We keep losing orders from plants that want to open and shut one-inch lines from the control room, so I'd like us to make a ball valve with its own air actuator, sold as one unit. It goes into water, oil and gas lines at up to 63 bar, from -10 to 70 °C. Both ends are female G1, with the full 25 mm bore when open and no more than 100 mm between the ends. The shell has to take a 95 bar test without yielding. Some of the gas is flammable, so no metal part may sit there holding a static charge. Nobody will come round to retighten the stem seal.

Plant air is 6 bar, and we need at least 30 Nm on the ball at that pressure, because valves stick after months of standing. Air can creep up to 8 bar, and that mustn't damage anything even if the ball is jammed. If the air fails, the valve should stay where it is. Fitters want to trim each end of the quarter turn by 4 degrees either way, and to see from across the room whether it's open. Count on 100,000 openings.

Customers bolt their own pilot valve onto the side (NAMUR pattern: two air ports 24 mm apart, M5 holes in rows 32 mm apart). Some put a switch box on top to VDI/VDE 3845: four M5 on 80 x 30 mm, and a shaft standing 20 mm high with a 4 mm slot and an M6 thread. Valve and actuator should part at an ISO 5211 joint so either can be replaced. The pipe carries everything, so keep it under 2.6 kg, 180 mm long, 95 mm deep and 185 mm above the pipe's axis, without the customer's add-ons. We plan on 10,000 a year.

The designer's answer:

**Torque first**

The brief fixes 30 Nm at 6 bar, and a jammed ball at 8 bar sets the strength. One piston with a rack on a 10.5 mm pitch radius would need 30,000 / (10.5 x 0.6) = 4,760 mm² of area, a 78 mm bore, and would push the pinion sideways with 2.9 kN. Two opposed pistons need only 55 mm, and their side forces cancel. That leaves nothing for friction, so I take 63 mm: 3,117 mm² x 0.6 MPa x 10.5 mm x 2 = 39 Nm. At 8 bar each piston pushes 2.5 kN and a stall gives 52 Nm. A quarter turn takes 16.5 mm of stroke.

Return springs would have to supply 30 Nm as well, so the air would need to make 60 Nm and the bore would go back to 78 mm. They would also move the valve when the air fails, which the brief forbids. So air drives both ways: into the middle room to open, into the two end rooms to shut.

**Getting a 42 mm ball into a one-inch valve**

A 25 mm bore with sealing bands beside it leads to a 42 mm ball. It cannot enter through a G1 thread bored to 30.5 mm, so the body must split. A three-piece body can be serviced in the line, but has two joints to seal. I use one: an end piece on an M45 x 1.5 thread, which gives 88 mm between ends. The ball floats and line pressure presses it onto the downstream PTFE seat with about 4.5 kN, so it needs no trunnions.

Body and end piece are investment-cast 316, with stock on the faces, pockets and threads that are then machined. A 95 bar test puts 9.5 x 21.75 / 2.35 = 88 MPa into the barrel where the sunk rating panel thins it, against a yield of 205.

The stem goes in from inside, so its 22 mm collar stops it blowing out. Its 11 mm square sees 52,400 / (0.208 x 11³) = 189 MPa of shear at a stall. Annealed 316 yields at about 118, and even in cold-drawn 316 the tang would yield near 50 Nm, against 52: it sees 150 MPa of shear and about 205 of bending, or 330 together. The stem is therefore turned from 17-4PH bar aged at 620 °C, which yields at 725, or 418 in shear. The tang presses the ball's slot hardest at its ends, 10.25 mm off the axis. The faces that touch have a second moment of 2,500 mm⁴ about that axis, which gives 52,400 x 10.25 / 2,500 = 215 MPa. A 316 ball would yield there at 205, so the ball is turned from duplex 2205, which yields at 450. Two bought sprung plungers join the stem electrically to ball and body.

PTFE creeps, and nobody will retighten the packing. Two wedge-shaped PTFE rings are therefore loaded by two disc springs with 1,500 N, or 13 MPa. The springs are squeezed by 1.1 mm in all, so 0.5 mm of wear costs nearly 40% of that load. A saddle keyed on the square locks the nut. The collar bears on a PTFE washer with 25% glass. PTFE does not flow in an injection mould, so all these rings are turned from sintered tube and keep plain sections.

**The joint between the halves**

ISO 5211 allows only 32 Nm on an F03 flange. F05, with four M6 on 50 mm, carries the stall and leaves room inside the bolts for the 31.5 mm disc springs. Four studs hold the actuator.

**The actuator**

The body is a 6063 extrusion, because bore, outer faces and a 4 mm air passage all run its full 110 mm. It is sawn, milled, drilled, honed and hard anodised. The passage feeds both end rooms through channels in the die-cast A380 caps. Four M6 bolts hold each cap, at about 0.7 kN a bolt at 8 bar.

The passage costs me something at the pilot face. A G1/4 port drilled 9 mm deep would leave 0.3 mm of wall to it, and the two air circuits must not meet there. I use G1/8, which leaves 1.3 mm.

At 10,000 a year the pistons justify a casting die: A380 with the rack cast on, the head turned, then hard anodised. The teeth pull 10.5 mm off the line of thrust, which bends the rack with 26 Nm, one way on opening and the other on shutting. It therefore has 0.8 mm root fillets, runs out behind its last tooth into a gusset, and flares into the head by 5 mm. The teeth also push the rack outward with 2,494 x tan 20° = 0.9 kN; an acetal guide on its back takes this to the bore. An acetal band carries the head.

The pinion is 42CrMo4, turned, hobbed, broached and nickel plated. Its 25.6 mm teeth pass the 26 mm lower bore, so it enters from below. At 8 bar the air pushes it back down with 0.8 x π/4 x (26² - 18²) = 220 N, which a circlip on top holds.

**Stopping at both ends**

Screws through the caps would stop the pistons moving out but not in. I put a sintered, hardened cam on the pinion instead, with two flats that meet two M6 bolts in the front wall. Each bolt is 10.5 mm off the axis and takes 5 kN at a stall. The pistons keep 0.6 mm to the caps with 5 degrees of extra opening, and the racks 0.7 mm to the opposite heads with 5 degrees of extra shutting.

The stop threads pass into the pressurised bore. An O-ring larger in volume than its coned seat is packed into each thread by a washer and locknut.

On top, a black ABS knob carries two yellow inserts that lie along the pipe when the valve is open. It comes off for a switch box. Knob, inserts, acetal bearings and the polyethylene port plugs are injection moulded. Fasteners, O-rings, disc springs, circlip and plungers are bought in standard sizes, apart from the collared plungers.

**Order of assembly**

1. First seat into the valve body; then the stem, with plungers and washer, lying down, tilted upright and passed up the neck.
2. Ball onto the tang in the shut position; end piece with second seat and gasket. Its last 0.3 mm of draw springs the seats and crushes the gasket.
3. Packing, gland, springs, nut and saddle; pressure test.
4. In the actuator, cam and inner thrust ring are held in the bore while the pinion comes up through them; then outer thrust ring, washer and circlip.
5. Both pistons are drawn in together by turning the pinion; then stops and caps.
6. Studs, then actuator onto valve. Trim the stops; fit knob and plugs.

**Check against the brief**

- Bore 25 mm, G1 ends, 88 mm between them where 100 is allowed: met.
- Shell at 95 bar: missed at one spot. The barrel holds, but I estimate that the inner edge of the stem opening yields once over about 2 mm. Before release the barrel needs a thicker wall round that opening, by an amount still to be worked out, which will use some of the 0.3 kg in hand. The test must then show that it stays tight and does not yield.
- 30 Nm at 6 bar: 39 Nm before friction; to be tested.
- Jammed at 8 bar: missed narrowly. Stem and ball hold the 52 Nm, but I estimate that the root fillet of the rack's end tooth takes a small set once. It holds at the 39 Nm of normal air. Before release the rack needs a stronger root at that tooth, worked out for 52 Nm. The model still lacks this change and the thicker barrel wall.
- Stays put without air: only friction holds it; to be tested.
- Trim: met, 5 degrees each way for the 4 asked. A stop's crushed O-ring must be renewed when that stop is reset.
- Position visible from across the room: to be tested, since each yellow mark is only 6 mm wide.
- 100,000 openings: to be tested. At 8 bar the cast rack works close to its estimated fatigue limit, and the cam's spline fillets are highly stressed. The rack's stronger root and these fillets must first be worked out for that life. The acetal pinion bearings and plain PTFE seats, at about 23 MPa, need the same test.
- Stem seal without retightening, tightness at 63 bar in water, oil and gas, static contact, and -10 to 70 °C: to be tested.
- Static charge on the actuator: open. Hard anodising and paint insulate its body, pistons and caps, and the model shows no bare contact for them. Their earth path to the valve must be settled before release.
- Pilot pattern: met at 24 and 32 mm. Hoses need G1/8 fittings instead of the usual G1/4, and the thread is only 7.4 mm deep. The slanted drilling behind port B needs its own set-up.
- Switch box and ISO 5211 joints: met, with four M5 on 80 x 30 mm and a 20 mm shaft with 4 mm slot and M6 on top, and F05 with an 11 mm square below. The actuator has no centring spigot, so studs and square locate it.
- Size: met, 158 mm long, 83 mm deep with a stop backed out, 164 mm above the axis, against 180, 95 and 185.
- Mass: met as drawn, about 2.3 kg against 2.6; the thicker barrel wall and stronger rack root come on top and must be weighed in.
- 10,000 a year: the dies and moulds suit it; not costed.

design.py (build123d, millimetres) builds the pieces and their assembly, and ends with product, the parts list, where each made piece names the folder of its shop programs. Part 1 of 2:

FILE: design.py
"""Double-acting rack-and-pinion air actuator, 63 mm bore, on a two-piece ball valve DN25 PN63. Drawn open."""
import math

from build123d import *


# ---- Actuator body; its origin is where the bore's axis meets the pinion's
BODY_L, BODY_W, BODY_H, BODY_R = 110, 58, 83, 6.5
BORE = 63  # honed
BORE_LEAD, JOURNAL_LEAD, LEAD_ANGLE = 0.8, 0.6, 30  # a side: lead-ins for the O-rings
BACK_R = 37  # the back wall follows the bore
STOP_FACE, STOP_FACE_Z = 33.5, (15, 33)
PORT_FACE, PORT_FACE_Z = 42.5, (-34, 10)
LEDGE_Z = 34
PASSAGE, PASSAGE_D = (-31.5, -19.5), 4  # along the wall, from port B to both caps
PORT_X, PORT_Z = 12, -12.5  # NAMUR (VDI/VDE 3845) solenoid face
PORT_D, PORT_PITCH, PORT_DEEP, PORT_DRILL, PORT_DRILL_DEEP = 9.728, 0.907, 7.4, 8.8, 9  # G1/8, ISO 228; under the plugs
NAMUR_HOLES = [(-PORT_X, PORT_Z + 16), (0, PORT_Z + 16), (0, PORT_Z - 16), (PORT_X, PORT_Z - 16)]
AIR_D, AIR_A_DEEP = 3, 17  # drillings behind the ports
AIR_B_RISE, AIR_B_ANGLE, AIR_B_DEEP = 2.5, 38, 15  # slants down to the passage
STOP_X, STOP_Z = 10.5, 24.5
STOP_SEAL_D, STOP_DEEP = 9, 21  # a 90 degree cone, smaller in volume than its O-ring: the washer packs the ring into the bolt's thread, to the root
STOP_SEAL_DEEP = (STOP_SEAL_D - 6) / 2
CAP_BOLTS = [(y, z) for y in (-21.5, 21.5) for z in (-33.5, 33.5)]
F03, F05 = 36, 50  # ISO 5211 bolt circles
TOP_HOLES = [(x, y) for x in (-40, 40) for y in (-15, 15)]  # VDI/VDE 3845 bracket
LOWER_BORE, UPPER_BORE, CEILING_D, CEILING_Z = 26, 18, 25, 32
TAP_DRILL = {5: 4.2, 6: 5}
TAP_DEEP = {"cap": 16, "base": 9.5, "bracket": 8, "solenoid": 8, "pinion": 12}
TAP_SPARE, DRILL_POINT = {5: 1.3, 6: 1.6}, 140

# ---- End caps and their seal
CAP_LOBE, CAP_PLATE, CAP_DRAFT, CAP_EDGE, CAP_HOLE = 4, 5.2, 2, 0.8, 6.6
DOME_ROOT_R, DOME_RIM_R, DOME_RIM_X, DOME_TOP, DOME_EDGE = 35, 27.5, 21.5, 24, 2.5
HOLLOW_R, DOME_WALL = 31, 3.5
SCALLOP_R, SCALLOP_ANGLE = 6.8, 16
REBATE_W, REBATE_DEEP = 2, 1
LABEL_W, LABEL_Z, LABEL_DEEP = 26, (9, 20), 0.5
SEAL_R, SEAL_EAR, SEAL_CORD, SEAL_GROOVE_W, SEAL_GROOVE_DEEP, CHANNEL_DEEP = 33.7, 4.8, 2, 2.6, 1.55, 2

# ---- Rack and pinion
MODULE, TEETH, SHIFT, PRESSURE, BACKLASH = 1.75, 12, 0.3, 20, 0.1
PITCH_R = MODULE * TEETH / 2
DATUM_R = PITCH_R + SHIFT * MODULE
TIP_R, ROOT_R = DATUM_R + MODULE, DATUM_R - 1.25 * MODULE
TURN = 90
STROKE = PITCH_R * math.radians(TURN)
PLAY, LAND_PLAY = 0.15, 0.4  # on the diameter: plastic bearings, and the metal beside them
PINION_Z = (0.5 - BODY_H / 2, BODY_H / 2 + 20)  # stands 20 high, 10 across flats, with a 4 mm slot and M6: VDI/VDE 3845
JOURNAL_TOP, JOURNAL_BEVEL, NECK_D, GEAR_HALF = -27, 2, 17.6, 15  # the hob runs out over the neck and the bevel
SPLINE_D, SPLINE_AF, SPLINE_LEAD, SPLINE_PLAY = 21, 19.4, 0.7, 0.2  # the teeth run on, turned down, and drive the cam; two flats time it
SHAFT_D, SHAFT_AF, SHAFT_FLAT, SHAFT_SLOT = 14, 10, 10, 4
SQUARE, SOCKET_PLAY, SOCKET_DEEP, SOCKET_DRILL, SOCKET_DRILL_DEEP = 11, 0.1, 13, 11.5, 16  # ISO 5211 drive square
THRUST_D, THRUST_T, SHIM_D, SHIM_T, END_FLOAT = 24, 1, 20, 1, 0.3
CLIP_Z, CLIP_D, CLIP_SLOT = BODY_H / 2 + THRUST_T + SHIM_T, 13.4, 1.1  # DIN 471, 14 x 1
GROOVES = {  # floor diameter, start, width
    "lower bearing": (23.8, -39.8, 3.4), "lower ring": (22.7, -35.2, 2.7),
    "upper ring": (15.6, 33, 2.1), "upper bearing": (15.8, 36, 5.5),
    "piston ring": (57.8, 1.5, 4), "piston band": (59.7, 7, 3)}
BAND_SPLIT, BAND_END_PLAY = 1.2, 0.3
CAM_R, CAM_FACE, CAM_HEEL, CAM_HUB_R = 16.5, 11, 6.5, 12.2
CAM_RING_H, CAM_LOBE_H, CAM_H = 5.8, 11.2, CEILING_Z - THRUST_T - END_FLOAT - GEAR_HALF
CAM_BORE = 19.2  # of the cam and its thrust bearing: the upper O-ring, 18.6 as fitted, passes without touching
SPLINE_TOP = GEAR_HALF + CAM_H - 0.1

# ---- Pistons; the origin is the middle of the head's inner face
HEAD_X, HEAD_T, CROWN_T = 42, 11.5, 4.5  # leaves room to trim each end of the turn by 5 degrees
POCKET_R, RIBS, RIB_T, CORE_DRAFT, CAST_FILLET = 26, 6, 2, 3.5, 1
RACK_L, RACK_HALF, RACK_BACK, RACK_DRAFT, RACK_GAPS, RACK_FILLET = 48.5, 14.5, 27, 1, 4, 0.8
GUSSET_Y, GUSSET_FILLET, RAMP_L, RAMP_H = 8.6, 4, 6, 0.4  # behind its last tooth the rack runs out into a gusset, without a notch
RACK_BLEND, RACK_CORNER_R = 5, 31  # the rack flares into the head, and stays clear of the bore
RACK_POCKETS, RACK_POCKET_W = [(-41, 9, 18), (-23.5, 21, 18), (-6.2, 9, 15.5)], 20  # middle, length and floor
GUIDE_L, GUIDE_W, GUIDE_SPIGOT, GUIDE_WALL, GUIDE_CORE, GUIDE_PLAY = 12, 22, 2.5, 1.5, 2.2, 0.35

# ---- Indicator and port plugs
KNOB_Z, KNOB_R, KNOB_DRAFT, KNOB_WALL, KNOB_BEVEL = (42.5, 65.5), 20.4, 2, 2.5, (3, 1.5)
KNOB_HUB_R, KNOB_HUB_H, SCREW_SEAT_D, SCREW_SEAT_Z = 8.8, 7, 13, 64.5
FLUTES, FLUTE_R, FLUTE_DEEP = 12, 6, 0.8
INSERT_W, INSERT_Z, INSERT_PROUD = 6, 53, 0.1
INSERT_IN, INSERT_SUNK, INSERT_LEG, INSERT_TIP, INSERT_BARB, INSERT_PLAY = 9.3, 1.2, 2.2, 1, 0.7, 0.1
CATCH_Z, CATCH_T, CATCH_DRAFT = 54.5, 1.5, 0.7  # a rib under the indicator's top; the insert's leg lies along it and hooks outward under it
PLUG_D, PLUG_T, PLUG_L, PLUG_BORE, PLUG_TAB_W, PLUG_TAB_L, PLUG_TAB_T = 11.2, 1.4, 6.5, 6.8, 6, 10.7, 0.9
PLUG_SHANK, PLUG_RIBS, PLUG_RIB_T = 8.6, 6, 0.6  # the shank clears the thread's crests, which bite into the ribs

# ---- Valve; its origin is the ball's centre
VALVE_L, DN = 88, 25
G1_D, G1_PITCH, G1_DEEP, G1_CORE, G1_CORE_DEEP = 33.249, 2.309, 17, 30.5, 21  # G1, ISO 228
PIPE_AF, PIPE_CORNER_D, PIPE_END_D = 39, 43.6, 38
BAND_R, BARREL_R, BARREL_END, BARREL_EDGE, BAND_X, SEAM_X, FLANGE_X = 25.5, 24.5, 22.5, 7, -10.5, -23, -28.5
VALVE_NECK_R, VALVE_NECK_Z, NECK_BLEND = 13.3, 36, 2
POST_W, POST_R, POST_KNEE, POST_FOOT, POST_BLEND = 9.5, 18.5, 35.3, 29, 1.2
PAD_W, PAD_R, PAD_Z, PAD_T, PAD_HOLE, PAD_BOLT_HOLE, NOTCH_W, NOTCH_DEEP = 48, 5, 53, 8, 32.5, 6.6, 19.5, 3.5
CENTRING_D, CENTRING_DEEP = 35, 3  # ISO 5211 F05 recess
PANEL_W, PANEL_H, PANEL_DEEP = 14, 11.5, 0.4
JOINT_D, JOINT_PITCH, JOINT_CORE, JOINT_RELIEF, JOINT_END, NOSE_X = 45, 1.5, 43.5, 2.5, -12, 12.5  # M45 x 1.5; its core is bored on as the ball's cavity
LAND_L, PILOT_D, PILOT_DEEP = 1.8, 45.1, 2  # the end piece's plain land carries the gasket, and shuts its groove by entering the pilot
GASKET_D, GASKET_T, GASKET_OUTSIDE = 48.4, 1, 47.4  # the groove, and the ring that fills 94% of it when crushed
JOINT_DRAW = 0.3  # the end piece stands snug; this last draw to its shoulder springs both seats and crushes the gasket by a quarter
SHOULDER_X = JOINT_DRAW - SEAM_X
BALL_R, BALL_EDGE, SLOT_W, SLOT_Z = 21, 1, 8.3, 15.3  # the slot passes outside the seats' faces
VENT_D, VENT_Y = 3, 4  # relieves the cavity into the open bore
SEAT_D, SEAT_BORE, SEAT_X, POCKET_X, POCKET_LEAD, PTFE_SQUEEZE = 34, 25.5, (14.7, 19), 13.5, 1, 0.04
SEAT_HEEL_D, SEAT_RELIEF = 30, 0.2  # the back is relieved inside its heel, so that the lip springs
STEM_D, STEM_PITCH, STEM_HOLE, STEM_Z, STEM_THREAD_Z = 16, 1.5, 16.2, (15.5, 64.5), 41  # 17-4PH bar, M16 x 1.5
SQUARE_D = 14.1  # ISO 5211, over the corners: under the thread's root, so the square is solid and the nut passes it
TANG_T, COLLAR_D, COLLAR_Z, RECESS_D = 8, 22, (21, 26), 22.3  # the deep recess lets the stem tilt in
STEM_WASHER, STEM_WASHER_T = (16.1, 22.1), 1
PACKING_D, PACKING_Z, PACKING_H, PACKING_LEAD = 20, 29.5, 4.5, 0.4
WEDGE_FOOT, WEDGE_ANGLE, WEDGE_TIP = 1, 35, 0.3  # of the cone in the packing ring
PACKING_R = ((STEM_D - PTFE_SQUEEZE) / 2, (PACKING_D + PTFE_SQUEEZE) / 2)
GLAND_D, GLAND_L, GLAND_FLANGE = 25, 6.5, 3.5  # 1 mm of take-up over the neck
DISC_D, DISC_BORE, DISC_T, DISC_H, DISC_FREE = 31.5, 16.3, 1.25, 1.6, 2.15  # DIN 2093 B: 1500 N, or 13 MPa on the packing
STEM_NUT_AF, STEM_NUT_H, SADDLE_T, SADDLE_W, SADDLE_TAB_W, SADDLE_TAB = 22, 6, 0.5, 18, 8, 4
SADDLE_SPAN = STEM_NUT_AF - 0.2
PLUNGER_D, PLUNGER_L, PLUNGER_BALL, PLUNGER_COLLAR = 3, 4, 2.4, (3.5, 0.6)  # antistatic; the ball stands 0.7 out when free
PLUNGER_Z, PLUNGER_DEEP, PLUNGER_SEAT = 23.5, 5.5, (3.6, 0.8)  # each is pressed in until its collar meets the seat
GLAND_Z = PACKING_Z + PACKING_H
STEM_NUT_Z = GLAND_Z + GLAND_L + 2 * DISC_H
SQUARE_Z = STEM_NUT_Z + STEM_NUT_H

# ---- Fasteners
WASHER_T, SPRING_WASHER_T, NUT_H, CAP_BOLT_L, STOP_BOLT_L = 1.2, 1.6, 5.2, 20, 30
STUD_L, STUD_IN, STUD_PLAIN = 16, 7.5, 5.5  # DIN 939: the run-out of its short thread stops it in the actuator, and it ends flush with its nut

ON_FLOOR = (Align.CENTER, Align.CENTER, Align.MIN)


def tan(degrees):
    return math.tan(math.radians(degrees))


def corners(circle):
    """The four holes of an ISO 5211 bolt circle."""
    half = circle / 2 / math.sqrt(2)
    return [(x, y) for x in (-half, half) for y in (-half, half)]


def outline(points, plane=Plane.XY):
    """A closed sketch through points; a third number rounds that corner."""
    with BuildSketch() as sketch:
        Polygon(*[p[:2] for p in points], align=None)
        for x, y, radius in (p for p in points if len(p) == 3):
            fillet(sketch.vertices().sort_by_distance((x, y, 0))[0], radius)
    return plane * sketch.sketch


def ring(inside, outside, height):
    with BuildPart() as part:
        with BuildSketch():
            Circle(outside / 2)
            Circle(inside / 2, mode=Mode.SUBTRACT)
        extrude(amount=height)
    return part.part


def drilled(d, deep):
    """A blind hole from z = 0 down, with the drill's point."""
    return revolve_z([(0, 0), (d / 2, 0), (d / 2, -deep), (0, -deep - d / 2 / tan(DRILL_POINT / 2))])


def tapped(d, deep):
    with BuildPart() as hole:
        add(drilled(TAP_DRILL[d], deep + TAP_SPARE[d]))
        Cylinder(d / 2, deep, align=(Align.CENTER, Align.CENTER, Align.MAX))
    return hole.part


def lead_in(d, wide):
    """The cone at the mouth of a bore that runs from z = 0 up."""
    deep = wide / tan(LEAD_ANGLE)
    return revolve_z([(0, 0), (d / 2 + wide, 0), (d / 2, deep), (0, deep)])


def revolve_z(points):
    with BuildPart() as part:
        revolve(outline(points, Plane.XZ), Axis.Z)
    return part.part


def revolve_x(points):
    with BuildPart() as part:
        revolve(outline(points), Axis.X)
    return part.part


# ---------------------------------------------------------------- actuator

def body_lobes():
    """The parts of the extrusion's section (y, z), which the caps follow: core, front pads and back bulge."""
    w = BODY_W / 2
    with BuildSketch() as core:
        RectangleRounded(BODY_W, BODY_H, BODY_R)
    front = outline([(0, LEDGE_Z), (2 - w, LEDGE_Z), (-STOP_FACE, STOP_FACE_Z[1], 1.5), (-STOP_FACE, STOP_FACE_Z[0], 1.5),
                     (-PORT_FACE, PORT_FACE_Z[1], 2), (-PORT_FACE, PORT_FACE_Z[0], 1.5), (0, PORT_FACE_Z[0])])
    with BuildSketch() as back:
        Circle(BACK_R)
        Rectangle(BACK_R, BODY_H, align=(Align.MIN, Align.CENTER), mode=Mode.INTERSECT)
    return core.sketch, front, back.sketch


def body_outline():
    with BuildSketch() as section:
        add(body_lobes())
        fillet([v for v in section.vertices() if abs(abs(v.X) - BODY_W / 2) < 0.01 and abs(v.Y) < BODY_H / 2 - BODY_R - 0.1], 0.6)
    return section.sketch


def air_b_plane():
    """Where the drilling from port B enters the solenoid face; it runs along -z of this plane."""
    return Plane((PORT_X, -PORT_FACE, PORT_Z + AIR_B_RISE), z_dir=(0, -1, tan(AIR_B_ANGLE)))


def make_actuator_body():
    end, top = BODY_L / 2, BODY_H / 2
    port_face, stop_face = Plane.XZ.offset(PORT_FACE), Plane.XZ.offset(STOP_FACE)
    with BuildPart() as body:
        with BuildSketch(Plane.YZ):
            add(body_outline())
            Circle(BORE / 2, mode=Mode.SUBTRACT)
            with Locations(PASSAGE):
                Circle(PASSAGE_D / 2, mode=Mode.SUBTRACT)
        extrude(amount=end, both=True)
        for side in (-1, 1):
            with Locations(Plane((side * end, 0, 0), z_dir=(-side, 0, 0))):
                add(lead_in(BORE, BORE_LEAD), mode=Mode.SUBTRACT)
            with Locations(*[Plane((side * end, y, z), z_dir=(side, 0, 0)) for y, z in CAP_BOLTS]):
                add(tapped(6, TAP_DEEP["cap"]), mode=Mode.SUBTRACT)
        # pinion bores with lead-ins for the O-rings, and the flat for the thrust bearing
        add(revolve_z([(0, -top), (LOWER_BORE / 2, -top), (LOWER_BORE / 2, 0), (CEILING_D / 2, 0), (CEILING_D / 2, CEILING_Z),
                       (UPPER_BORE / 2, CEILING_Z), (UPPER_BORE / 2, top), (0, top)]), mode=Mode.SUBTRACT)
        for d, z in ((LOWER_BORE, -top), (UPPER_BORE, CEILING_Z)):
            with Locations((0, 0, z)):
                add(lead_in(d, JOURNAL_LEAD), mode=Mode.SUBTRACT)
        for circle, d, deep in ((F05, 6, TAP_DEEP["base"]), (F03, 5, TAP_DEEP["bracket"])):
            with Locations(*[Plane((x, y, -top), z_dir=(0, 0, -1)) for x, y in corners(circle)]):
                add(tapped(d, deep), mode=Mode.SUBTRACT)
        with Locations(*[(x, y, top) for x, y in TOP_HOLES]):
            add(tapped(5, TAP_DEEP["bracket"]), mode=Mode.SUBTRACT)
        with Locations(port_face):
            with Locations(*NAMUR_HOLES):
                add(tapped(5, TAP_DEEP["solenoid"]), mode=Mode.SUBTRACT)
            with Locations((-PORT_X, PORT_Z), (PORT_X, PORT_Z)):
                CounterBoreHole(PORT_DRILL / 2, PORT_D / 2, PORT_DEEP, PORT_DRILL_DEEP)
            with Locations((-PORT_X, PORT_Z)):
                Hole(AIR_D / 2, AIR_A_DEEP)
        with Locations(air_b_plane()):
            add(drilled(AIR_D, AIR_B_DEEP), mode=Mode.SUBTRACT)
        with Locations(stop_face), Locations((-STOP_X, STOP_Z), (STOP_X, STOP_Z)):
            CounterSinkHole(3, STOP_SEAL_D / 2, STOP_DEEP, 90)
    return body.part


def seal_line(grow=0.0):
    """The area inside the cap seal: the bore, and an ear round the air passage."""
    with BuildSketch() as area:
        Circle(SEAL_R)
        with Locations(PASSAGE):
            Circle(SEAL_EAR)
        fillet(area.vertices().filter_by(lambda v: abs(math.dist((v.X, v.Y), PASSAGE) - SEAL_EAR) + abs(math.hypot(v.X, v.Y) - SEAL_R) < 0.01), SEAL_EAR)
        if grow:
            offset(amount=grow)
    return area.sketch


def dome(inset=0.0):
    """The cap's dome, or what lies inset under its skin."""
    slope = (DOME_ROOT_R - DOME_RIM_R) / (DOME_RIM_X - CAP_LOBE)
    rim = (DOME_RIM_X - inset, DOME_RIM_R - inset * (math.hypot(1, slope) - slope))
    crown = (rim[1] ** 2 + (DOME_TOP - DOME_RIM_X) ** 2) / (2 * (DOME_TOP - DOME_RIM_X))
    with BuildPart() as part:
        with BuildSketch() as section:
            with BuildLine():
                Polyline((DOME_TOP - inset, 0), (0, 0), (0, rim[1] + slope * rim[0]), rim)
                RadiusArc(rim, (DOME_TOP - inset, 0), crown)
            make_face()
            fillet(section.vertices().sort_by_distance((*rim, 0))[0], DOME_EDGE)
        revolve(axis=Axis.X)
    return part.part


def make_right_cap():
    with BuildPart() as cap:
        add(dome())
        split(bisect_by=Plane.YZ.offset(CAP_LOBE - 1))
        add(revolve_x([(CAP_LOBE - 0.5, 0), (CAP_LOBE - 0.5, DOME_ROOT_R + 1.2), (CAP_LOBE + 3, DOME_ROOT_R - 2.3), (CAP_LOBE + 3, 0)]))  # root blend
        with Locations(*[Plane((CAP_LOBE, y, z), z_dir=(1, 0, 0)) for y, z in CAP_BOLTS]):  # spanner room
            Cone(SCALLOP_R, SCALLOP_R + DOME_RIM_X * tan(SCALLOP_ANGLE), DOME_RIM_X, align=ON_FLOOR, mode=Mode.SUBTRACT)
        with BuildPart(mode=Mode.SUBTRACT):  # sunk panel for the label
            with BuildSketch(Plane.YZ.offset(DOME_RIM_X - 1)), Locations((0, sum(LABEL_Z) / 2)):
                RectangleRounded(LABEL_W, LABEL_Z[1] - LABEL_Z[0], 1)
            extrude(amount=DOME_WALL + 1)
            add(dome(LABEL_DEEP), mode=Mode.SUBTRACT)
        for section, thick in zip(body_lobes(), (CAP_PLATE, CAP_LOBE, CAP_LOBE)):
            with BuildPart() as flange:
                extrude(Plane.YZ * section, thick, dir=(1, 0, 0), taper=CAP_DRAFT)
                fillet(flange.faces().sort_by(Axis.X)[-1].edges(), CAP_EDGE)
        with BuildSketch(Plane.YZ.offset(CAP_LOBE - REBATE_DEEP)), Locations((REBATE_W - STOP_FACE, STOP_FACE_Z[0])):  # step beside the stop face
            RectangleRounded(2 * REBATE_W, LEDGE_Z, 1, align=(Align.MAX, Align.MIN))
        extrude(amount=CAP_PLATE, taper=-CORE_DRAFT, mode=Mode.SUBTRACT)
        with BuildPart(mode=Mode.SUBTRACT):  # hollow
            add(dome(DOME_WALL))
            with Locations(Plane.YZ):
                Cone(HOLLOW_R, HOLLOW_R - DOME_TOP * tan(CORE_DRAFT), DOME_TOP, align=ON_FLOOR, mode=Mode.INTERSECT)
        with BuildPart(mode=Mode.SUBTRACT) as groove:  # for the seal
            with BuildSketch(Plane.YZ):
                add(seal_line(SEAL_GROOVE_W / 2))
                add(seal_line(-SEAL_GROOVE_W / 2), mode=Mode.SUBTRACT)
            extrude(amount=SEAL_GROOVE_DEEP)
            fillet(groove.edges().group_by(Axis.X)[-1], 0.6)
        with BuildPart(mode=Mode.SUBTRACT) as channel:  # from the air passage to the hollow
            with BuildSketch(Plane.YZ):
                SlotCenterPoint(Vector(PASSAGE) * 0.85, PASSAGE, PASSAGE_D)
            extrude(amount=CHANNEL_DEEP)
            fillet(channel.edges().group_by(Axis.X)[-1], 0.6)
        with Locations(*[Plane((0, y, z), z_dir=(1, 0, 0)) for y, z in CAP_BOLTS]):
            Cone(CAP_HOLE / 2 + CAP_PLATE * tan(CORE_DRAFT), CAP_HOLE / 2, CAP_PLATE, align=ON_FLOOR, mode=Mode.SUBTRACT)
    return cap.part


def make_left_cap():
    return mirror(make_right_cap(), Plane.YZ)


def make_cap_seal():
    path = seal_line().wire()
    with BuildPart() as seal:
        with BuildSketch(Plane(path @ 0, z_dir=path % 0)):
            Circle(SEAL_CORD / 2)
        sweep(path=path)
    return seal.part

def rack_plan():
    """The rack as seen along its teeth, from inside the head's crown."""
    pitch, tips, roots = math.pi * MODULE, DATUM_R - MODULE, DATUM_R + 1.25 * MODULE
    half = lambda y: (pitch / 2 + BACKLASH) / 2 - (y - DATUM_R) * tan(PRESSURE)  # half a gap's width
    teeth = []
    for x in (k * pitch - HEAD_X for k in range(-1, RACK_GAPS)):
        teeth += [(x - half(tips), -tips), (x - half(roots), -roots, RACK_FILLET), (x + half(roots), -roots, RACK_FILLET), (x + half(tips), -tips)]
    last, back = RACK_GAPS * pitch - HEAD_X, -RACK_BACK - RAMP_H
    gusset = [(last - half(tips), -tips), (last - half(roots), -roots, GUSSET_FILLET), (0, -GUSSET_Y, RACK_BLEND), (0, 0)]
    return outline([(CROWN_T, 0), (CROWN_T, back), (0, back), (-RAMP_L, -RACK_BACK), (-RACK_L, -RACK_BACK), (-RACK_L, -roots), *teeth[2:], *gusset])

def rack_wedge():
    """The rack's drafted flanks, with their blends."""
    flank = [(CROWN_T, BORE / 2), (0, BORE / 2), (0, RACK_HALF, RACK_BLEND), (-RACK_L, RACK_HALF - RACK_L * tan(RACK_DRAFT))]
    return extrude(outline(flank + [(x, -z, *radius) for x, z, *radius in flank[::-1]], Plane.XZ), BORE, both=True, mode=Mode.PRIVATE)


def piston_rim():
    """The turned rim (x, radius), from the inner face to the outer."""
    r = (BORE - LAND_PLAY) / 2
    grooves = [p for d, x, w in (GROOVES["piston ring"], GROOVES["piston band"]) for p in ((x, r), (x, d / 2), (x + w, d / 2), (x + w, r))]
    return [(0, r), *grooves, (HEAD_T, r)]


def make_piston(rim=None):
    with BuildPart() as piston:
        extrude(rack_plan(), BORE / 2, both=True)
        add(rack_wedge(), mode=Mode.INTERSECT)
        add(revolve_x([(0, 0), (0, RACK_CORNER_R), (-RACK_L, RACK_CORNER_R - RACK_L * tan(RACK_DRAFT / 2)), (-RACK_L, 0)]), mode=Mode.INTERSECT)
        for x, length, floor in RACK_POCKETS:
            with BuildSketch(Plane.XZ.offset(RACK_BACK + RAMP_H)), Locations((x, 0)):
                RectangleRounded(length, RACK_POCKET_W, 2.5)
            extrude(amount=RACK_BACK + RAMP_H - floor, dir=(0, 1, 0), taper=CORE_DRAFT, mode=Mode.SUBTRACT)
            fillet(piston.faces(Select.LAST).sort_by(Axis.Y)[-1].edges(), CAST_FILLET)
        revolve(outline([(0, 0), *(rim or piston_rim()), (HEAD_T, 0)]), Axis.X)
        with BuildSketch(Plane.YZ.offset(HEAD_T)) as pockets:
            Circle(POCKET_R)
            with PolarLocations(POCKET_R / 2, RIBS):
                Rectangle(POCKET_R + 2, RIB_T, mode=Mode.SUBTRACT)
            fillet(pockets.vertices(), 2)
        extrude(amount=HEAD_T - CROWN_T, dir=(-1, 0, 0), taper=CORE_DRAFT, mode=Mode.SUBTRACT)
        fillet(piston.edges().filter_by_position(Axis.X, CROWN_T - 0.01, CROWN_T + 0.01), CAST_FILLET)
    return piston.part


def make_rack_guide():
    """Lies on the rack's back (z = 0) and slides on the bore."""
    with BuildPart() as guide:
        with BuildSketch():
            RectangleRounded(GUIDE_L, GUIDE_W, 1)
        extrude(amount=BORE / 2 - RACK_BACK, taper=CORE_DRAFT)
        with Locations((0, 0, -RACK_BACK)):
            Cylinder((BORE - PLAY) / 2, GUIDE_L, rotation=(0, 90, 0), mode=Mode.INTERSECT)
        with BuildSketch():
            RectangleRounded(RACK_POCKETS[0][1] - GUIDE_PLAY, RACK_POCKET_W - GUIDE_PLAY, 2.5)
        extrude(amount=GUIDE_SPIGOT, dir=(0, 0, -1), taper=CORE_DRAFT)
        with BuildSketch(Plane.XY.offset(-GUIDE_SPIGOT)):
            RectangleRounded(RACK_POCKETS[0][1] - 2 * GUIDE_WALL, RACK_POCKET_W - 2 * GUIDE_WALL, 1.5)
        extrude(amount=GUIDE_SPIGOT + GUIDE_CORE, taper=CORE_DRAFT, mode=Mode.SUBTRACT)
        fillet(guide.faces(Select.LAST).sort_by(Axis.Z)[-1].edges(), 0.8)
    return guide.part


def split_ring(groove, bore):
    """An acetal bearing that is sprung into its groove."""
    floor, _, width = GROOVES[groove]
    with BuildPart() as band:
        add(ring(floor + 0.04, bore - PLAY, width - BAND_END_PLAY))
        with Locations((0, bore / 2)):
            Box(BAND_SPLIT, bore / 2, width, align=ON_FLOOR, mode=Mode.SUBTRACT)
    return band.part


def make_piston_band():
    return split_ring("piston band", BORE)


def make_upper_bearing():
    return split_ring("upper bearing", UPPER_BORE)


def make_lower_bearing():
    return split_ring("lower bearing", LOWER_BORE)


def make_thrust_bearing():
    return ring(UPPER_BORE, THRUST_D, THRUST_T)


def make_inner_thrust_bearing():
    return ring(CAM_BORE, CEILING_D - LAND_PLAY, THRUST_T)


def gear_outline(backlash=BACKLASH):
    base = PITCH_R * math.cos(math.radians(PRESSURE))
    involute = lambda r: math.tan(math.acos(base / r)) - math.acos(base / r)
    thickness = MODULE * (math.pi / 2 + 2 * SHIFT * tan(PRESSURE)) - backlash
    half = lambda r: thickness / 2 / PITCH_R + involute(PITCH_R) - involute(r)  # half a tooth's angle
    polar = lambda r, a: (r * math.cos(a), r * math.sin(a))
    radii = [base + (TIP_R - base) * (k / 5) ** 2 for k in range(6)]
    step = 2 * math.pi / TEETH
    with BuildSketch() as gear:
        with BuildLine():
            for a in (k * step for k in range(TEETH)):
                Spline([polar(r, a - half(r)) for r in radii])
                ThreePointArc(polar(TIP_R, a - half(TIP_R)), polar(TIP_R, a), polar(TIP_R, a + half(TIP_R)))
                Spline([polar(r, a + half(r)) for r in radii])
                ThreePointArc(polar(base, a + half(base)), polar(ROOT_R, a + step / 2), polar(base, a + step - half(base)))
        make_face()
    return gear.sketch


def socket_outline():
    """The double square of the drive socket."""
    flat = (SQUARE + SOCKET_PLAY) / 2
    radii = (flat * math.sqrt(2), flat / math.cos(math.pi / 8))
    return [(radii[k % 2] * math.cos(k * math.pi / 8), radii[k % 2] * math.sin(k * math.pi / 8)) for k in range(16)]


def pinion_profile():
    """The turned blank (radius, z) without its grooves, from the foot up."""
    foot, top = PINION_Z
    lower, upper, neck, shaft = (LOWER_BORE - LAND_PLAY) / 2, (UPPER_BORE - LAND_PLAY) / 2, NECK_D / 2, SHAFT_D / 2
    spline, shoulder = SPLINE_D / 2, BODY_H / 2 + THRUST_T - 0.2
    return [(lower, foot), (lower, JOURNAL_TOP - JOURNAL_BEVEL / tan(LEAD_ANGLE)), (lower - JOURNAL_BEVEL, JOURNAL_TOP),
            (neck, JOURNAL_TOP), (neck, -GEAR_HALF), (TIP_R, -GEAR_HALF), (TIP_R, GEAR_HALF),
            (spline, GEAR_HALF), (spline, SPLINE_TOP - SPLINE_LEAD), (spline - SPLINE_LEAD, SPLINE_TOP), (upper, SPLINE_TOP),
            (upper, shoulder - 0.3), (upper - 0.3, shoulder), (shaft, shoulder), (shaft, top - 0.5), (shaft - 0.5, top)]


def make_pinion():
    foot, top = PINION_Z
    with BuildPart() as pinion:
        add(revolve_z([(0, foot), *pinion_profile(), (0, top)]))
        for floor, z, width in [*(GROOVES[k] for k in GROOVES if "piston" not in k), (CLIP_D, CLIP_Z, CLIP_SLOT)]:
            with Locations((0, 0, z)):
                add(ring(floor, LOWER_BORE, width), mode=Mode.SUBTRACT)
        with BuildSketch(Plane.XY.offset(-GEAR_HALF)):
            Circle(TIP_R + 1)
            add(gear_outline(), mode=Mode.SUBTRACT)
        extrude(amount=GEAR_HALF + SPLINE_TOP, mode=Mode.SUBTRACT)
        for z, across in ((GEAR_HALF, SPLINE_AF), (top - SHAFT_FLAT, SHAFT_AF)):  # flats for the cam and the indicator
            with BuildSketch(Plane.XY.offset(z)):
                Circle(SPLINE_D)
                Rectangle(3 * SPLINE_D, across, mode=Mode.SUBTRACT)
            extrude(amount=top - z, mode=Mode.SUBTRACT)
        with Locations((0, 0, top)):
            Box(2 * SHAFT_D, SHAFT_SLOT, 2 * SHAFT_SLOT, mode=Mode.SUBTRACT)
            add(tapped(6, TAP_DEEP["pinion"]), mode=Mode.SUBTRACT)
        with Locations(Plane((0, 0, foot), z_dir=(0, 0, -1))):
            add(drilled(SOCKET_DRILL, SOCKET_DRILL_DEEP), mode=Mode.SUBTRACT)
        extrude(outline(socket_outline(), Plane.XY.offset(foot)), SOCKET_DEEP, mode=Mode.SUBTRACT)
    return pinion.part


def cam_lobe():
    """The lobe's two flats meet the stop bolts, a quarter turn apart."""
    with BuildSketch() as lobe:
        Circle(CAM_R)
        add(outline([(CAM_FACE, -CAM_FACE), (CAM_FACE, CAM_R), (-CAM_R, CAM_R), (-CAM_R, -CAM_FACE)]), mode=Mode.INTERSECT)
        with Locations((-CAM_HEEL, CAM_HEEL)):
            Rectangle(2 * CAM_R, 2 * CAM_R, align=(Align.MIN, Align.MAX), mode=Mode.SUBTRACT)
        Circle(CAM_HUB_R)
    return lobe.sketch


def cam_hole():
    """Fits the pinion's spline two ways round, and both are right."""
    outside = (SPLINE_D + SPLINE_PLAY) / 2
    with BuildSketch() as hole:
        add(gear_outline(BACKLASH - SPLINE_PLAY))
        Circle(outside, mode=Mode.INTERSECT)
        fillet(hole.vertices().filter_by(lambda v: math.hypot(v.X, v.Y) > outside - 0.01 and abs(v.Y) > 0.01), 0.3)
        Rectangle(2 * SPLINE_D, SPLINE_AF + SPLINE_PLAY, mode=Mode.INTERSECT)
        Circle(CAM_BORE / 2)
    return hole.sketch


def make_stop_cam():
    """A full ring under the stop bolts carries the lobe; the hub above it is a spacer."""
    with BuildPart() as cam:
        Cylinder(CAM_R, CAM_RING_H, align=ON_FLOOR)
        extrude(cam_lobe(), CAM_LOBE_H)
        Cylinder(CAM_HUB_R, CAM_H, align=ON_FLOOR)
        extrude(cam_hole(), CAM_H, mode=Mode.SUBTRACT)
    return cam.part


def knob_skin(out):
    """The indicator's flank, bevel and top (radius, z) from the inserts' lower end up, moved out by so much."""
    top = KNOB_Z[1] + out
    radius = lambda z: KNOB_R + out - (z - KNOB_Z[0]) * tan(KNOB_DRAFT)
    knee = top - KNOB_BEVEL[1]
    return [(radius(INSERT_Z), INSERT_Z), (radius(knee), knee), (radius(knee) - KNOB_BEVEL[0], top)]


def hook(out, wide, leg):
    """An insert's shape: it lies over the indicator's edge, with a leg through its top."""
    top, floor = KNOB_Z[1] + out, KNOB_Z[1] - INSERT_SUNK
    half = lambda z: wide / 2 - (KNOB_Z[1] - z) * tan(1)
    with BuildPart() as part:
        extrude(outline([*knob_skin(out), (INSERT_IN, top), *leg, (leg[-1][0], floor), *knob_skin(-INSERT_SUNK)[::-1]], Plane.XZ), wide, both=True)
        extrude(outline([(half(KNOB_Z[0]), KNOB_Z[0]), (half(top), top), (-half(top), top), (-half(KNOB_Z[0]), KNOB_Z[0])], Plane.YZ),
                2 * KNOB_R, both=True, mode=Mode.INTERSECT)
    return part.part


def make_indicator():
    foot, top = KNOB_Z
    inner, under, hub_z = KNOB_R - KNOB_WALL, top - KNOB_WALL, PINION_Z[1] - KNOB_HUB_H
    wall = INSERT_IN + INSERT_LEG + INSERT_PLAY / 2
    with BuildPart() as catch:
        with BuildSketch(Plane.XY.offset(under)), Locations((wall, 0)):
            Rectangle(CATCH_T, INSERT_W, align=(Align.MIN, Align.CENTER))
        extrude(amount=under - CATCH_Z, dir=(0, 0, -1), taper=CATCH_DRAFT)
    with BuildPart() as knob:
        add(revolve_z([(inner, foot), (KNOB_R, foot), *knob_skin(0)[1:], (SCREW_SEAT_D / 2, top), (SCREW_SEAT_D / 2, SCREW_SEAT_Z),
                       (CAP_HOLE / 2, SCREW_SEAT_Z), (CAP_HOLE / 2, hub_z), (KNOB_HUB_R, hub_z), (KNOB_HUB_R + (under - hub_z) * tan(KNOB_DRAFT), under, 0.6),
                       (inner - (under - foot) * tan(KNOB_DRAFT), under, 2.5)]))
        with BuildSketch(Plane.XY.offset(hub_z)):  # socket for the pinion's flats
            Circle(SHAFT_D / 2 + PLAY)
            Rectangle(2 * SHAFT_D, SHAFT_AF + 2 * PLAY, mode=Mode.INTERSECT)
        extrude(amount=KNOB_HUB_H, taper=0.7, mode=Mode.SUBTRACT)
        for k in range(FLUTES):
            with Locations(Rot(0, 0, 360 * k / FLUTES)):
                if k % (FLUTES // 2):
                    with Locations(Location((KNOB_R - FLUTE_DEEP + FLUTE_R, 0, foot), (0, -KNOB_DRAFT, 0))):
                        Cylinder(FLUTE_R, 3 * (top - foot), mode=Mode.SUBTRACT)
                else:
                    add(catch.part)
                    add(hook(2 * INSERT_PROUD, INSERT_W + 2 * INSERT_PLAY, [(INSERT_IN, under - 1), (wall, under - 1)]), mode=Mode.SUBTRACT)
    return knob.part


def make_indicator_insert():
    """Both legs straddle the indicator's rim and rib, so it cannot rock; a lift draws the barb further under the rib."""
    face, catch = INSERT_IN + INSERT_LEG, CATCH_Z - INSERT_PLAY
    back, tip = face - INSERT_TIP, catch - 2.5
    return hook(INSERT_PROUD, INSERT_W, [(INSERT_IN, KNOB_Z[1] - INSERT_SUNK), (back, catch), (back, tip), (face - 0.2, tip),
                                         (face + INSERT_BARB, catch - 0.4), (face + INSERT_BARB, catch), (face, catch)])


def make_port_plug():
    shank, rib, bore = PLUG_SHANK / 2, PORT_D / 2 + 0.02, PLUG_BORE / 2
    with BuildPart() as plug:
        with BuildSketch(), Locations((0, -PLUG_TAB_L / 2)):
            SlotOverall(PLUG_TAB_L, PLUG_TAB_W, rotation=90)
        extrude(amount=PLUG_TAB_T)
        add(revolve_z([(0, -PLUG_L), (shank - 0.2, -PLUG_L), (shank, 0), (PLUG_D / 2, 0), (PLUG_D / 2, PLUG_TAB_T), (PLUG_D / 2 - 0.8, PLUG_T), (0, PLUG_T)]))
        blade = extrude(outline([(bore, 0), (rib, 0), (rib, -2.5), (bore, -PLUG_L)], Plane.XZ), PLUG_RIB_T / 2, both=True, mode=Mode.PRIVATE)
        with PolarLocations(0, PLUG_RIBS):
            add(blade)
        add(revolve_z([(0, PLUG_T), (bore, PLUG_T), (bore - 0.5, 0), (bore - 0.7, PLUG_T - PLUG_L), (0, PLUG_T - PLUG_L)]), mode=Mode.SUBTRACT)
    return plug.part


# ---------------------------------------------------------------- valve

def pipe_hexagon(root, stock=0.0):
    """A pipe end from x = root out, with trimmed corners and a bevelled face."""
    end, bevel = VALVE_L / 2, (PIPE_CORNER_D - PIPE_END_D) / 2 * tan(30)
    with BuildPart() as hexagon:
        with BuildSketch(Plane.YZ.offset(root)):
            RegularPolygon(PIPE_AF / 2, 6, major_radius=False, rotation=30)
        extrude(amount=end + stock - root)
        add(revolve_x([(root, 0), (root, PIPE_CORNER_D / 2), (end - bevel, PIPE_CORNER_D / 2),
                       (end + stock, PIPE_END_D / 2 - stock / tan(30)), (end + stock, 0)]), mode=Mode.INTERSECT)
    return hexagon.part


def pipe_bore(thread=G1_D):
    """The bore of a pipe end (x, radius), from its mouth to the seat's pocket."""
    end, mouth = VALVE_L / 2, G1_D / 2 + 0.4
    lead = mouth - thread / 2
    return [(end, mouth), (end - lead, thread / 2), (end - G1_DEEP, thread / 2), *[(end - G1_DEEP, G1_CORE / 2)] * (thread > G1_CORE),
            (end - G1_CORE_DEEP, G1_CORE / 2), (end - G1_CORE_DEEP - 1.5, DN / 2), (SEAT_X[1], DN / 2)]


def valve_shell(stock=0.0):
    """The outside of the body casting; stock stands on the faces that are machined."""
    under = PAD_Z - PAD_T
    with BuildPart() as shell:
        add(revolve_x([(SEAM_X, 0), (SEAM_X, BARREL_R), (BARREL_END, BARREL_R, BARREL_EDGE), (BARREL_END, 0)]))
        Cylinder(VALVE_NECK_R, under, align=ON_FLOOR)
        fillet(shell.edges(Select.LAST).filter_by(GeomType.BSPLINE), NECK_BLEND)
        add(revolve_x([(SEAM_X - stock, 0), (SEAM_X - stock, BAND_R), (BAND_X - 0.5, BAND_R), (BAND_X + 1.5, BARREL_R - 1), (BAND_X + 1.5, 0)]))
        add(pipe_hexagon(BARREL_END - BARREL_EDGE, stock))
        slope = (POST_KNEE - POST_FOOT) / (POST_R - VALVE_NECK_R)
        root = VALVE_NECK_R - 2
        with BuildPart(mode=Mode.PRIVATE) as post:
            extrude(outline([(root, POST_FOOT - 2 * slope), (POST_R, POST_KNEE, 2), (POST_R, under), (root, under)], Plane.XZ), POST_W / 2, both=True)
            fillet([e for e in post.edges() if abs(e.center().Y) > 1 and e.center().X > root + 1 and e.center().Z < under - 1], 1)
        with PolarLocations(0, 4):
            add(post.part)
        fillet([e for e in shell.edges() if POST_FOOT - 2 < e.center().Z < under - 1 and abs(math.hypot(e.center().X, e.center().Y) - VALVE_NECK_R) < 0.01], POST_BLEND)
        with BuildPart() as pad:
            with BuildSketch(Plane.XY.offset(under)):
                RectangleRounded(PAD_W, PAD_W, PAD_R)
            extrude(amount=PAD_T + stock)
            fillet(pad.faces().sort_by(Axis.Z)[0].edges(), 1)
        for plane in (Plane.XZ, Plane.YZ):  # drain notches
            with BuildSketch(plane), Locations((0, PAD_Z)):
                RectangleRounded(NOTCH_W, 2 * NOTCH_DEEP, 1.5)
            extrude(amount=PAD_W, both=True, mode=Mode.SUBTRACT)
        add(revolve_z([(0, VALVE_NECK_Z), (PAD_HOLE / 2, VALVE_NECK_Z, 2.5), (PAD_HOLE / 2, 2 * PAD_Z), (0, 2 * PAD_Z)]), mode=Mode.SUBTRACT)
        with BuildPart(mode=Mode.SUBTRACT):  # sunk panel for the size and rating
            with BuildSketch(Plane.XZ):
                RectangleRounded(PANEL_W, PANEL_H, 1.5)
            extrude(amount=BAND_R)
            Cylinder(BARREL_R - PANEL_DEEP, 2 * PANEL_W, rotation=(0, 90, 0), mode=Mode.SUBTRACT)
    return shell.part


def seat_pocket(mouth):
    """A seat's pocket (x, radius), from its floor to the lead-in."""
    return [(SEAT_X[1], SEAT_D / 2), (mouth + POCKET_LEAD, SEAT_D / 2), (mouth, SEAT_D / 2 + POCKET_LEAD)]


def joint_mouth():
    """The body's gasket groove and pilot (x, radius), from the joint face in."""
    return [(SEAM_X, GASKET_D / 2), (SEAM_X + GASKET_T, GASKET_D / 2), (SEAM_X + GASKET_T, PILOT_D / 2), (SEAM_X + PILOT_DEEP, PILOT_D / 2)]


def make_valve_body():
    shoulder, box = COLLAR_Z[1] + STEM_WASHER_T, PACKING_D / 2
    with BuildPart() as body:
        add(valve_shell())
        add(revolve_x([(VALVE_L / 2, 0), *pipe_bore(), *seat_pocket(POCKET_X), (POCKET_X, JOINT_CORE / 2, 2), (JOINT_END, JOINT_CORE / 2),
                       (JOINT_END, JOINT_D / 2), (SEAM_X + PILOT_DEEP, JOINT_D / 2), *joint_mouth()[::-1], (SEAM_X, 0)]), mode=Mode.SUBTRACT)
        add(revolve_z([(0, 0), (RECESS_D / 2, 0), (RECESS_D / 2, shoulder), (STEM_HOLE / 2, shoulder), (STEM_HOLE / 2, PACKING_Z), (box, PACKING_Z),
                       (box, VALVE_NECK_Z - PACKING_LEAD / tan(LEAD_ANGLE)), (box + PACKING_LEAD, VALVE_NECK_Z), (0, VALVE_NECK_Z)]), mode=Mode.SUBTRACT)
        with Locations((0, 0, PAD_Z)):
            Hole(CENTRING_D / 2, CENTRING_DEEP)
            with Locations(*corners(F05)):
                Hole(PAD_BOLT_HOLE / 2, PAD_T)
    return body.part

def end_shell(stock=0.0):
    """The end piece's hexagon and flange; it is built toward +x and fitted turned round."""
    with BuildPart() as shell:
        add(pipe_hexagon(-FLANGE_X, stock))
        add(revolve_x([(SHOULDER_X - stock, 0), (SHOULDER_X - stock, BAND_R), (-FLANGE_X, BAND_R, 1.5), (-FLANGE_X, 0)]))
        fillet([e for e in shell.edges() if abs(e.center().X + FLANGE_X) < 0.01 and math.hypot(e.center().Y, e.center().Z) < PIPE_CORNER_D / 2 + 0.1], 1.2)
    return shell.part


def make_end_piece():
    land, r, relief = SHOULDER_X - LAND_L, JOINT_D / 2, JOINT_D / 2 - JOINT_PITCH * 0.75
    with BuildPart() as end:
        add(end_shell())
        add(revolve_x([(NOSE_X, 0), (NOSE_X, r - 1), (NOSE_X + 1, r), (land - JOINT_RELIEF, r), (land - JOINT_RELIEF, relief),
                       (land, relief), (land, r), (SHOULDER_X, r), (SHOULDER_X, 0)]))
        add(revolve_x([(VALVE_L / 2, 0), *pipe_bore(), *seat_pocket(NOSE_X), (NOSE_X, 0)]), mode=Mode.SUBTRACT)
    return end.part

def make_ball():
    with BuildPart() as ball:
        with BuildSketch() as section:
            Circle(BALL_R)
            with Locations((0, DN / 2)):
                Rectangle(2 * BALL_R, BALL_R, align=(Align.CENTER, Align.MIN), mode=Mode.INTERSECT)
            fillet(section.vertices().group_by(Axis.Y)[0], BALL_EDGE / 2)
        revolve(axis=Axis.X)
        with Locations((0, 0, SLOT_Z)):
            Box(SLOT_W, 2 * BALL_R, BALL_R, align=ON_FLOOR, mode=Mode.SUBTRACT)
            with Locations((0, VENT_Y)):
                Hole(VENT_D / 2, SLOT_Z)
    return ball.part


def make_seat():
    with BuildPart() as seat:
        with Locations((0, 0, SEAT_X[0])):
            add(ring(SEAT_BORE, SEAT_D, SEAT_X[1] - SEAT_X[0]))
        Sphere(BALL_R - PTFE_SQUEEZE / 2, mode=Mode.SUBTRACT)
        with Locations((0, 0, SEAT_X[1])):
            Hole(SEAT_HEEL_D / 2, SEAT_RELIEF)
    return seat.part


def make_body_gasket():
    return ring(JOINT_D - PTFE_SQUEEZE, GASKET_OUTSIDE, GASKET_T + JOINT_DRAW + PTFE_SQUEEZE)


def make_stem_washer():  # PTFE with 25% glass, shut in by its recess: 9 MPa from the springs, 16 with the line's thrust
    return ring(*STEM_WASHER, STEM_WASHER_T)


def on_wedge(r):
    """The point (radius, z) of the conical face between both packings."""
    return r, WEDGE_FOOT + (PACKING_R[1] - r) / tan(WEDGE_ANGLE)


def cone_section():
    """The lower packing (radius, z); the ring above wedges its lip onto the stem."""
    lip = on_wedge(PACKING_R[0] + WEDGE_TIP)
    return [(PACKING_R[0], 0), (PACKING_R[1], 0), on_wedge(PACKING_R[1]), lip, (PACKING_R[0], lip[1])]


def cup_section():
    """The upper packing (radius, z); the cone below wedges its lip onto the box."""
    lip = on_wedge(PACKING_R[1] - WEDGE_TIP)
    return [(PACKING_R[1], lip[1]), lip, on_wedge(PACKING_R[0]), (PACKING_R[0], PACKING_H), (PACKING_R[1], PACKING_H)]


def make_packing_cone():
    return revolve_z(cone_section())


def make_packing_ring():
    return revolve_z(cup_section())


def stem_profile():
    """The turned stem (radius, z), from the top down."""
    (foot, top), r, corner = STEM_Z, STEM_D / 2, SQUARE_D / 2
    return [(corner - 0.5, top), (corner, top - 0.5), (corner, SQUARE_Z), (r, SQUARE_Z - (r - corner)), (r, COLLAR_Z[1]),
            (COLLAR_D / 2, COLLAR_Z[1]), (COLLAR_D / 2, foot)]


def make_stem():
    foot, top = STEM_Z
    with BuildPart() as stem:
        add(revolve_z([(0, top), *stem_profile(), (0, foot)]))
        for z, height, wide, thick in ((foot, COLLAR_Z[0] - foot, 2 * COLLAR_D, TANG_T), (SQUARE_Z, top - SQUARE_Z, SQUARE, SQUARE)):
            with BuildSketch(Plane.XY.offset(z)):
                Circle(COLLAR_D)
                Rectangle(thick, wide, mode=Mode.SUBTRACT)
            extrude(amount=height, mode=Mode.SUBTRACT)
        with Locations(*plunger_places()):
            Hole(PLUNGER_SEAT[0] / 2, PLUNGER_SEAT[1])
            add(drilled(PLUNGER_D, PLUNGER_DEEP), mode=Mode.SUBTRACT)
    return stem.part


def plunger_places():
    """One antistatic plunger bears on the ball, the other on the body."""
    return [Location((0, 0, STEM_Z[0]), (180, 0, 0)), Location((COLLAR_D / 2, 0, PLUNGER_Z), (0, 90, 0))]


def gland_profile():
    nose, step = (PACKING_D - 0.1) / 2, GLAND_L - GLAND_FLANGE
    return [(nose, 0), (nose, step), (GLAND_D / 2, step), (GLAND_D / 2, GLAND_L)]


def make_gland():
    return revolve_z([(STEM_HOLE / 2, 0), *gland_profile(), (STEM_HOLE / 2, GLAND_L)])


def make_lock_saddle():
    """Keyed on the stem's square; its two tabs grip the stem nut's flats."""
    half = SADDLE_SPAN / 2
    with BuildPart() as saddle:
        extrude(outline([(-half, -SADDLE_TAB), (-half, 0, SADDLE_T), (half, 0, SADDLE_T), (half, -SADDLE_TAB), (half + SADDLE_T, -SADDLE_TAB),
                         (half + SADDLE_T, SADDLE_T, 2 * SADDLE_T), (-half - SADDLE_T, SADDLE_T, 2 * SADDLE_T), (-half - SADDLE_T, -SADDLE_TAB)],
                        Plane.YZ), SADDLE_TAB_W / 2, both=True)
        with BuildSketch():
            RectangleRounded(SADDLE_W, SADDLE_W, 3)
        extrude(amount=SADDLE_T)
        with BuildSketch():
            RectangleRounded(SQUARE + 0.2, SQUARE + 0.2, 1)
        extrude(amount=SADDLE_T, mode=Mode.SUBTRACT)
    return saddle.part


# ---------------------------------------------------------------- bought parts

def hexagon(af, height):
    with BuildPart() as part:
        with BuildSketch():
            RegularPolygon(af / 2, 6, major_radius=False)
        extrude(amount=height)
        add(revolve_z([(0, 0), (0.47 * af, 0), (0.6 * af, 0.08 * af), (0.6 * af, height - 0.08 * af), (0.47 * af, height), (0, height)]), mode=Mode.INTERSECT)
    return part.part


def shank(length):
    return revolve_z([(0, 0), (3, 0), (3, 0.6 - length), (2.4, -length), (0, -length)])


def make_bolt(length):
    return hexagon(10, 4) + shank(length)


def make_nut(d, af, height):
    return hexagon(af, height) - Cylinder(d / 2, 3 * height)


def make_indicator_screw():
    with BuildPart() as screw:
        add(revolve_z([(0, 0), (6, 0), (6, 4.6, 2.7), (0, 4.6)]))
        add(shank(12))
        with Locations((0, 0, 4.6)), PolarLocations(0, 2, angular_range=180):
            Box(6.5, 1.2, 5, mode=Mode.SUBTRACT)
    return screw.part


def make_o_ring(bore, cord):
    return Torus((bore + cord) / 2, cord / 2)


def make_spring_washer():
    with BuildPart() as washer:
        add(ring(6.5, 11.8, SPRING_WASHER_T))
        with Locations(Location((5, 0, SPRING_WASHER_T / 2), (30, 0, 0))):
            Box(6, 0.4, 4 * SPRING_WASHER_T, mode=Mode.SUBTRACT)
    return washer.part


def make_circlip():
    inner, lug, back, gap = CLIP_D / 2, 3.5, 2.1, 3.3
    with BuildPart() as clip:
        with BuildSketch():
            with Locations((0, 0.2 * back)):
                Circle(inner + 0.8 * back)
            Rectangle(gap + 2 * lug, inner + lug, align=(Align.CENTER, Align.MAX))
            Circle(inner + lug, mode=Mode.INTERSECT)
            Circle(inner, mode=Mode.SUBTRACT)
            Rectangle(gap, 2 * CLIP_D, align=(Align.CENTER, Align.MAX), mode=Mode.SUBTRACT)
            with Locations((-(gap + lug) / 2, -inner - 1.1), ((gap + lug) / 2, -inner - 1.1)):
                Circle(0.85, mode=Mode.SUBTRACT)
        extrude(amount=1)
    return clip.part


def make_disc_spring():
    """As loaded; it stands on its outer edge."""
    return revolve_z([(DISC_D / 2, 0), (DISC_D / 2, DISC_T), (DISC_BORE / 2, DISC_H), (DISC_BORE / 2, DISC_H - DISC_T)])


def make_plunger(out):
    """A collared sleeve, sunk in its seat under z = 0; its sprung ball is pressed back until it stands out by so much."""
    (collar, thick), seat = PLUNGER_COLLAR, -PLUNGER_SEAT[1]
    with BuildPart() as plunger:
        with Locations((0, 0, seat)):
            Cylinder(collar / 2, thick, align=ON_FLOOR)
            Cylinder(PLUNGER_D / 2 + 0.01, PLUNGER_L - thick, align=(Align.CENTER, Align.CENTER, Align.MAX))
        with Locations((0, 0, out - PLUNGER_BALL / 2)):
            Sphere(PLUNGER_BALL / 2)
    return plunger.part


if __name__ == "__main__":
    VALVE_Z = BAND_R
    AIR_Z = VALVE_Z + PAD_Z + BODY_H / 2
    valve, air = Pos(0, 0, VALVE_Z), Pos(0, 0, AIR_Z)
    sides = [Rot(0, 0, 0), Rot(0, 0, 180)]  # right, left
    along_x, forward, down = Rot(0, 90, 0), Rot(90, 0, 0), Rot(180, 0, 0)
    pistons = [air * side * Pos(HEAD_X, 0, 0) for side in sides]
    cap_bolts = [air * side * Pos(BODY_L / 2 + CAP_PLATE, y, z) * along_x for side in sides for y, z in CAP_BOLTS]
    stops = [air * Pos(x, -STOP_FACE, STOP_Z) * forward for x in (-STOP_X, STOP_X)]
    studs = [valve * Pos(x, y, PAD_Z - PAD_T) * down for x, y in corners(F05)]
    up = lambda z: Pos(0, 0, z)
    middle = lambda groove: GROOVES[groove][1] + GROOVES[groove][2] / 2
    start = lambda groove: GROOVES[groove][1] + BAND_END_PLAY / 2

    piston, band, guide, seal = make_piston(), make_piston_band(), make_rack_guide(), make_cap_seal()
    insert, plug, seat, disc = make_indicator_insert(), make_port_plug(), make_seat(), make_disc_spring()
    cap_bolt, stop_bolt, nut, stud = make_bolt(CAP_BOLT_L), make_bolt(STOP_BOLT_L), make_nut(6, 10, NUT_H), shank(STUD_L + STUD_IN)
    washer, stop_washer, spring_washer = ring(6.4, 12, WASHER_T), ring(6.4, 14, WASHER_T), make_spring_washer()
    piston_ring, stop_ring = make_o_ring(GROOVES["piston ring"][0], 3), make_o_ring(6, 1.5)  # the piston's as stretched, by 3%

    assembly = Compound(children=[
        valve * make_valve_body(),  # Valve body-1
        valve * sides[1] * make_end_piece(),  # End piece-1
        valve * Pos(-SHOULDER_X - PTFE_SQUEEZE / 2, 0, 0) * along_x * make_body_gasket(),  # Body gasket-1
        *[valve * side * along_x * seat for side in sides],  # Seat
        valve * make_ball(),  # Ball-1
        valve * make_stem(),  # Stem-1
        valve * plunger_places()[0] * make_plunger(STEM_Z[0] - SLOT_Z),  # Ball contact-1
        valve * plunger_places()[1] * make_plunger((RECESS_D - COLLAR_D) / 2),  # Body contact-1
        valve * up(COLLAR_Z[1]) * make_stem_washer(),  # Stem washer-1
        valve * up(PACKING_Z) * make_packing_cone(),  # Packing cone-1
        valve * up(PACKING_Z) * make_packing_ring(),  # Packing ring-1
        valve * up(GLAND_Z) * make_gland(),  # Gland-1
        *[valve * up(STEM_NUT_Z - DISC_H) * way * disc for way in (down, Rot())],  # Disc spring
        valve * up(STEM_NUT_Z) * make_nut(STEM_D, STEM_NUT_AF, STEM_NUT_H),  # Stem nut-1
        valve * up(SQUARE_Z) * make_lock_saddle(),  # Lock saddle-1
        air * make_actuator_body(),  # Actuator body-1
        air * Pos(BODY_L / 2, 0, 0) * make_right_cap(),  # Right cap-1
        air * Pos(-BODY_L / 2, 0, 0) * make_left_cap(),  # Left cap-1
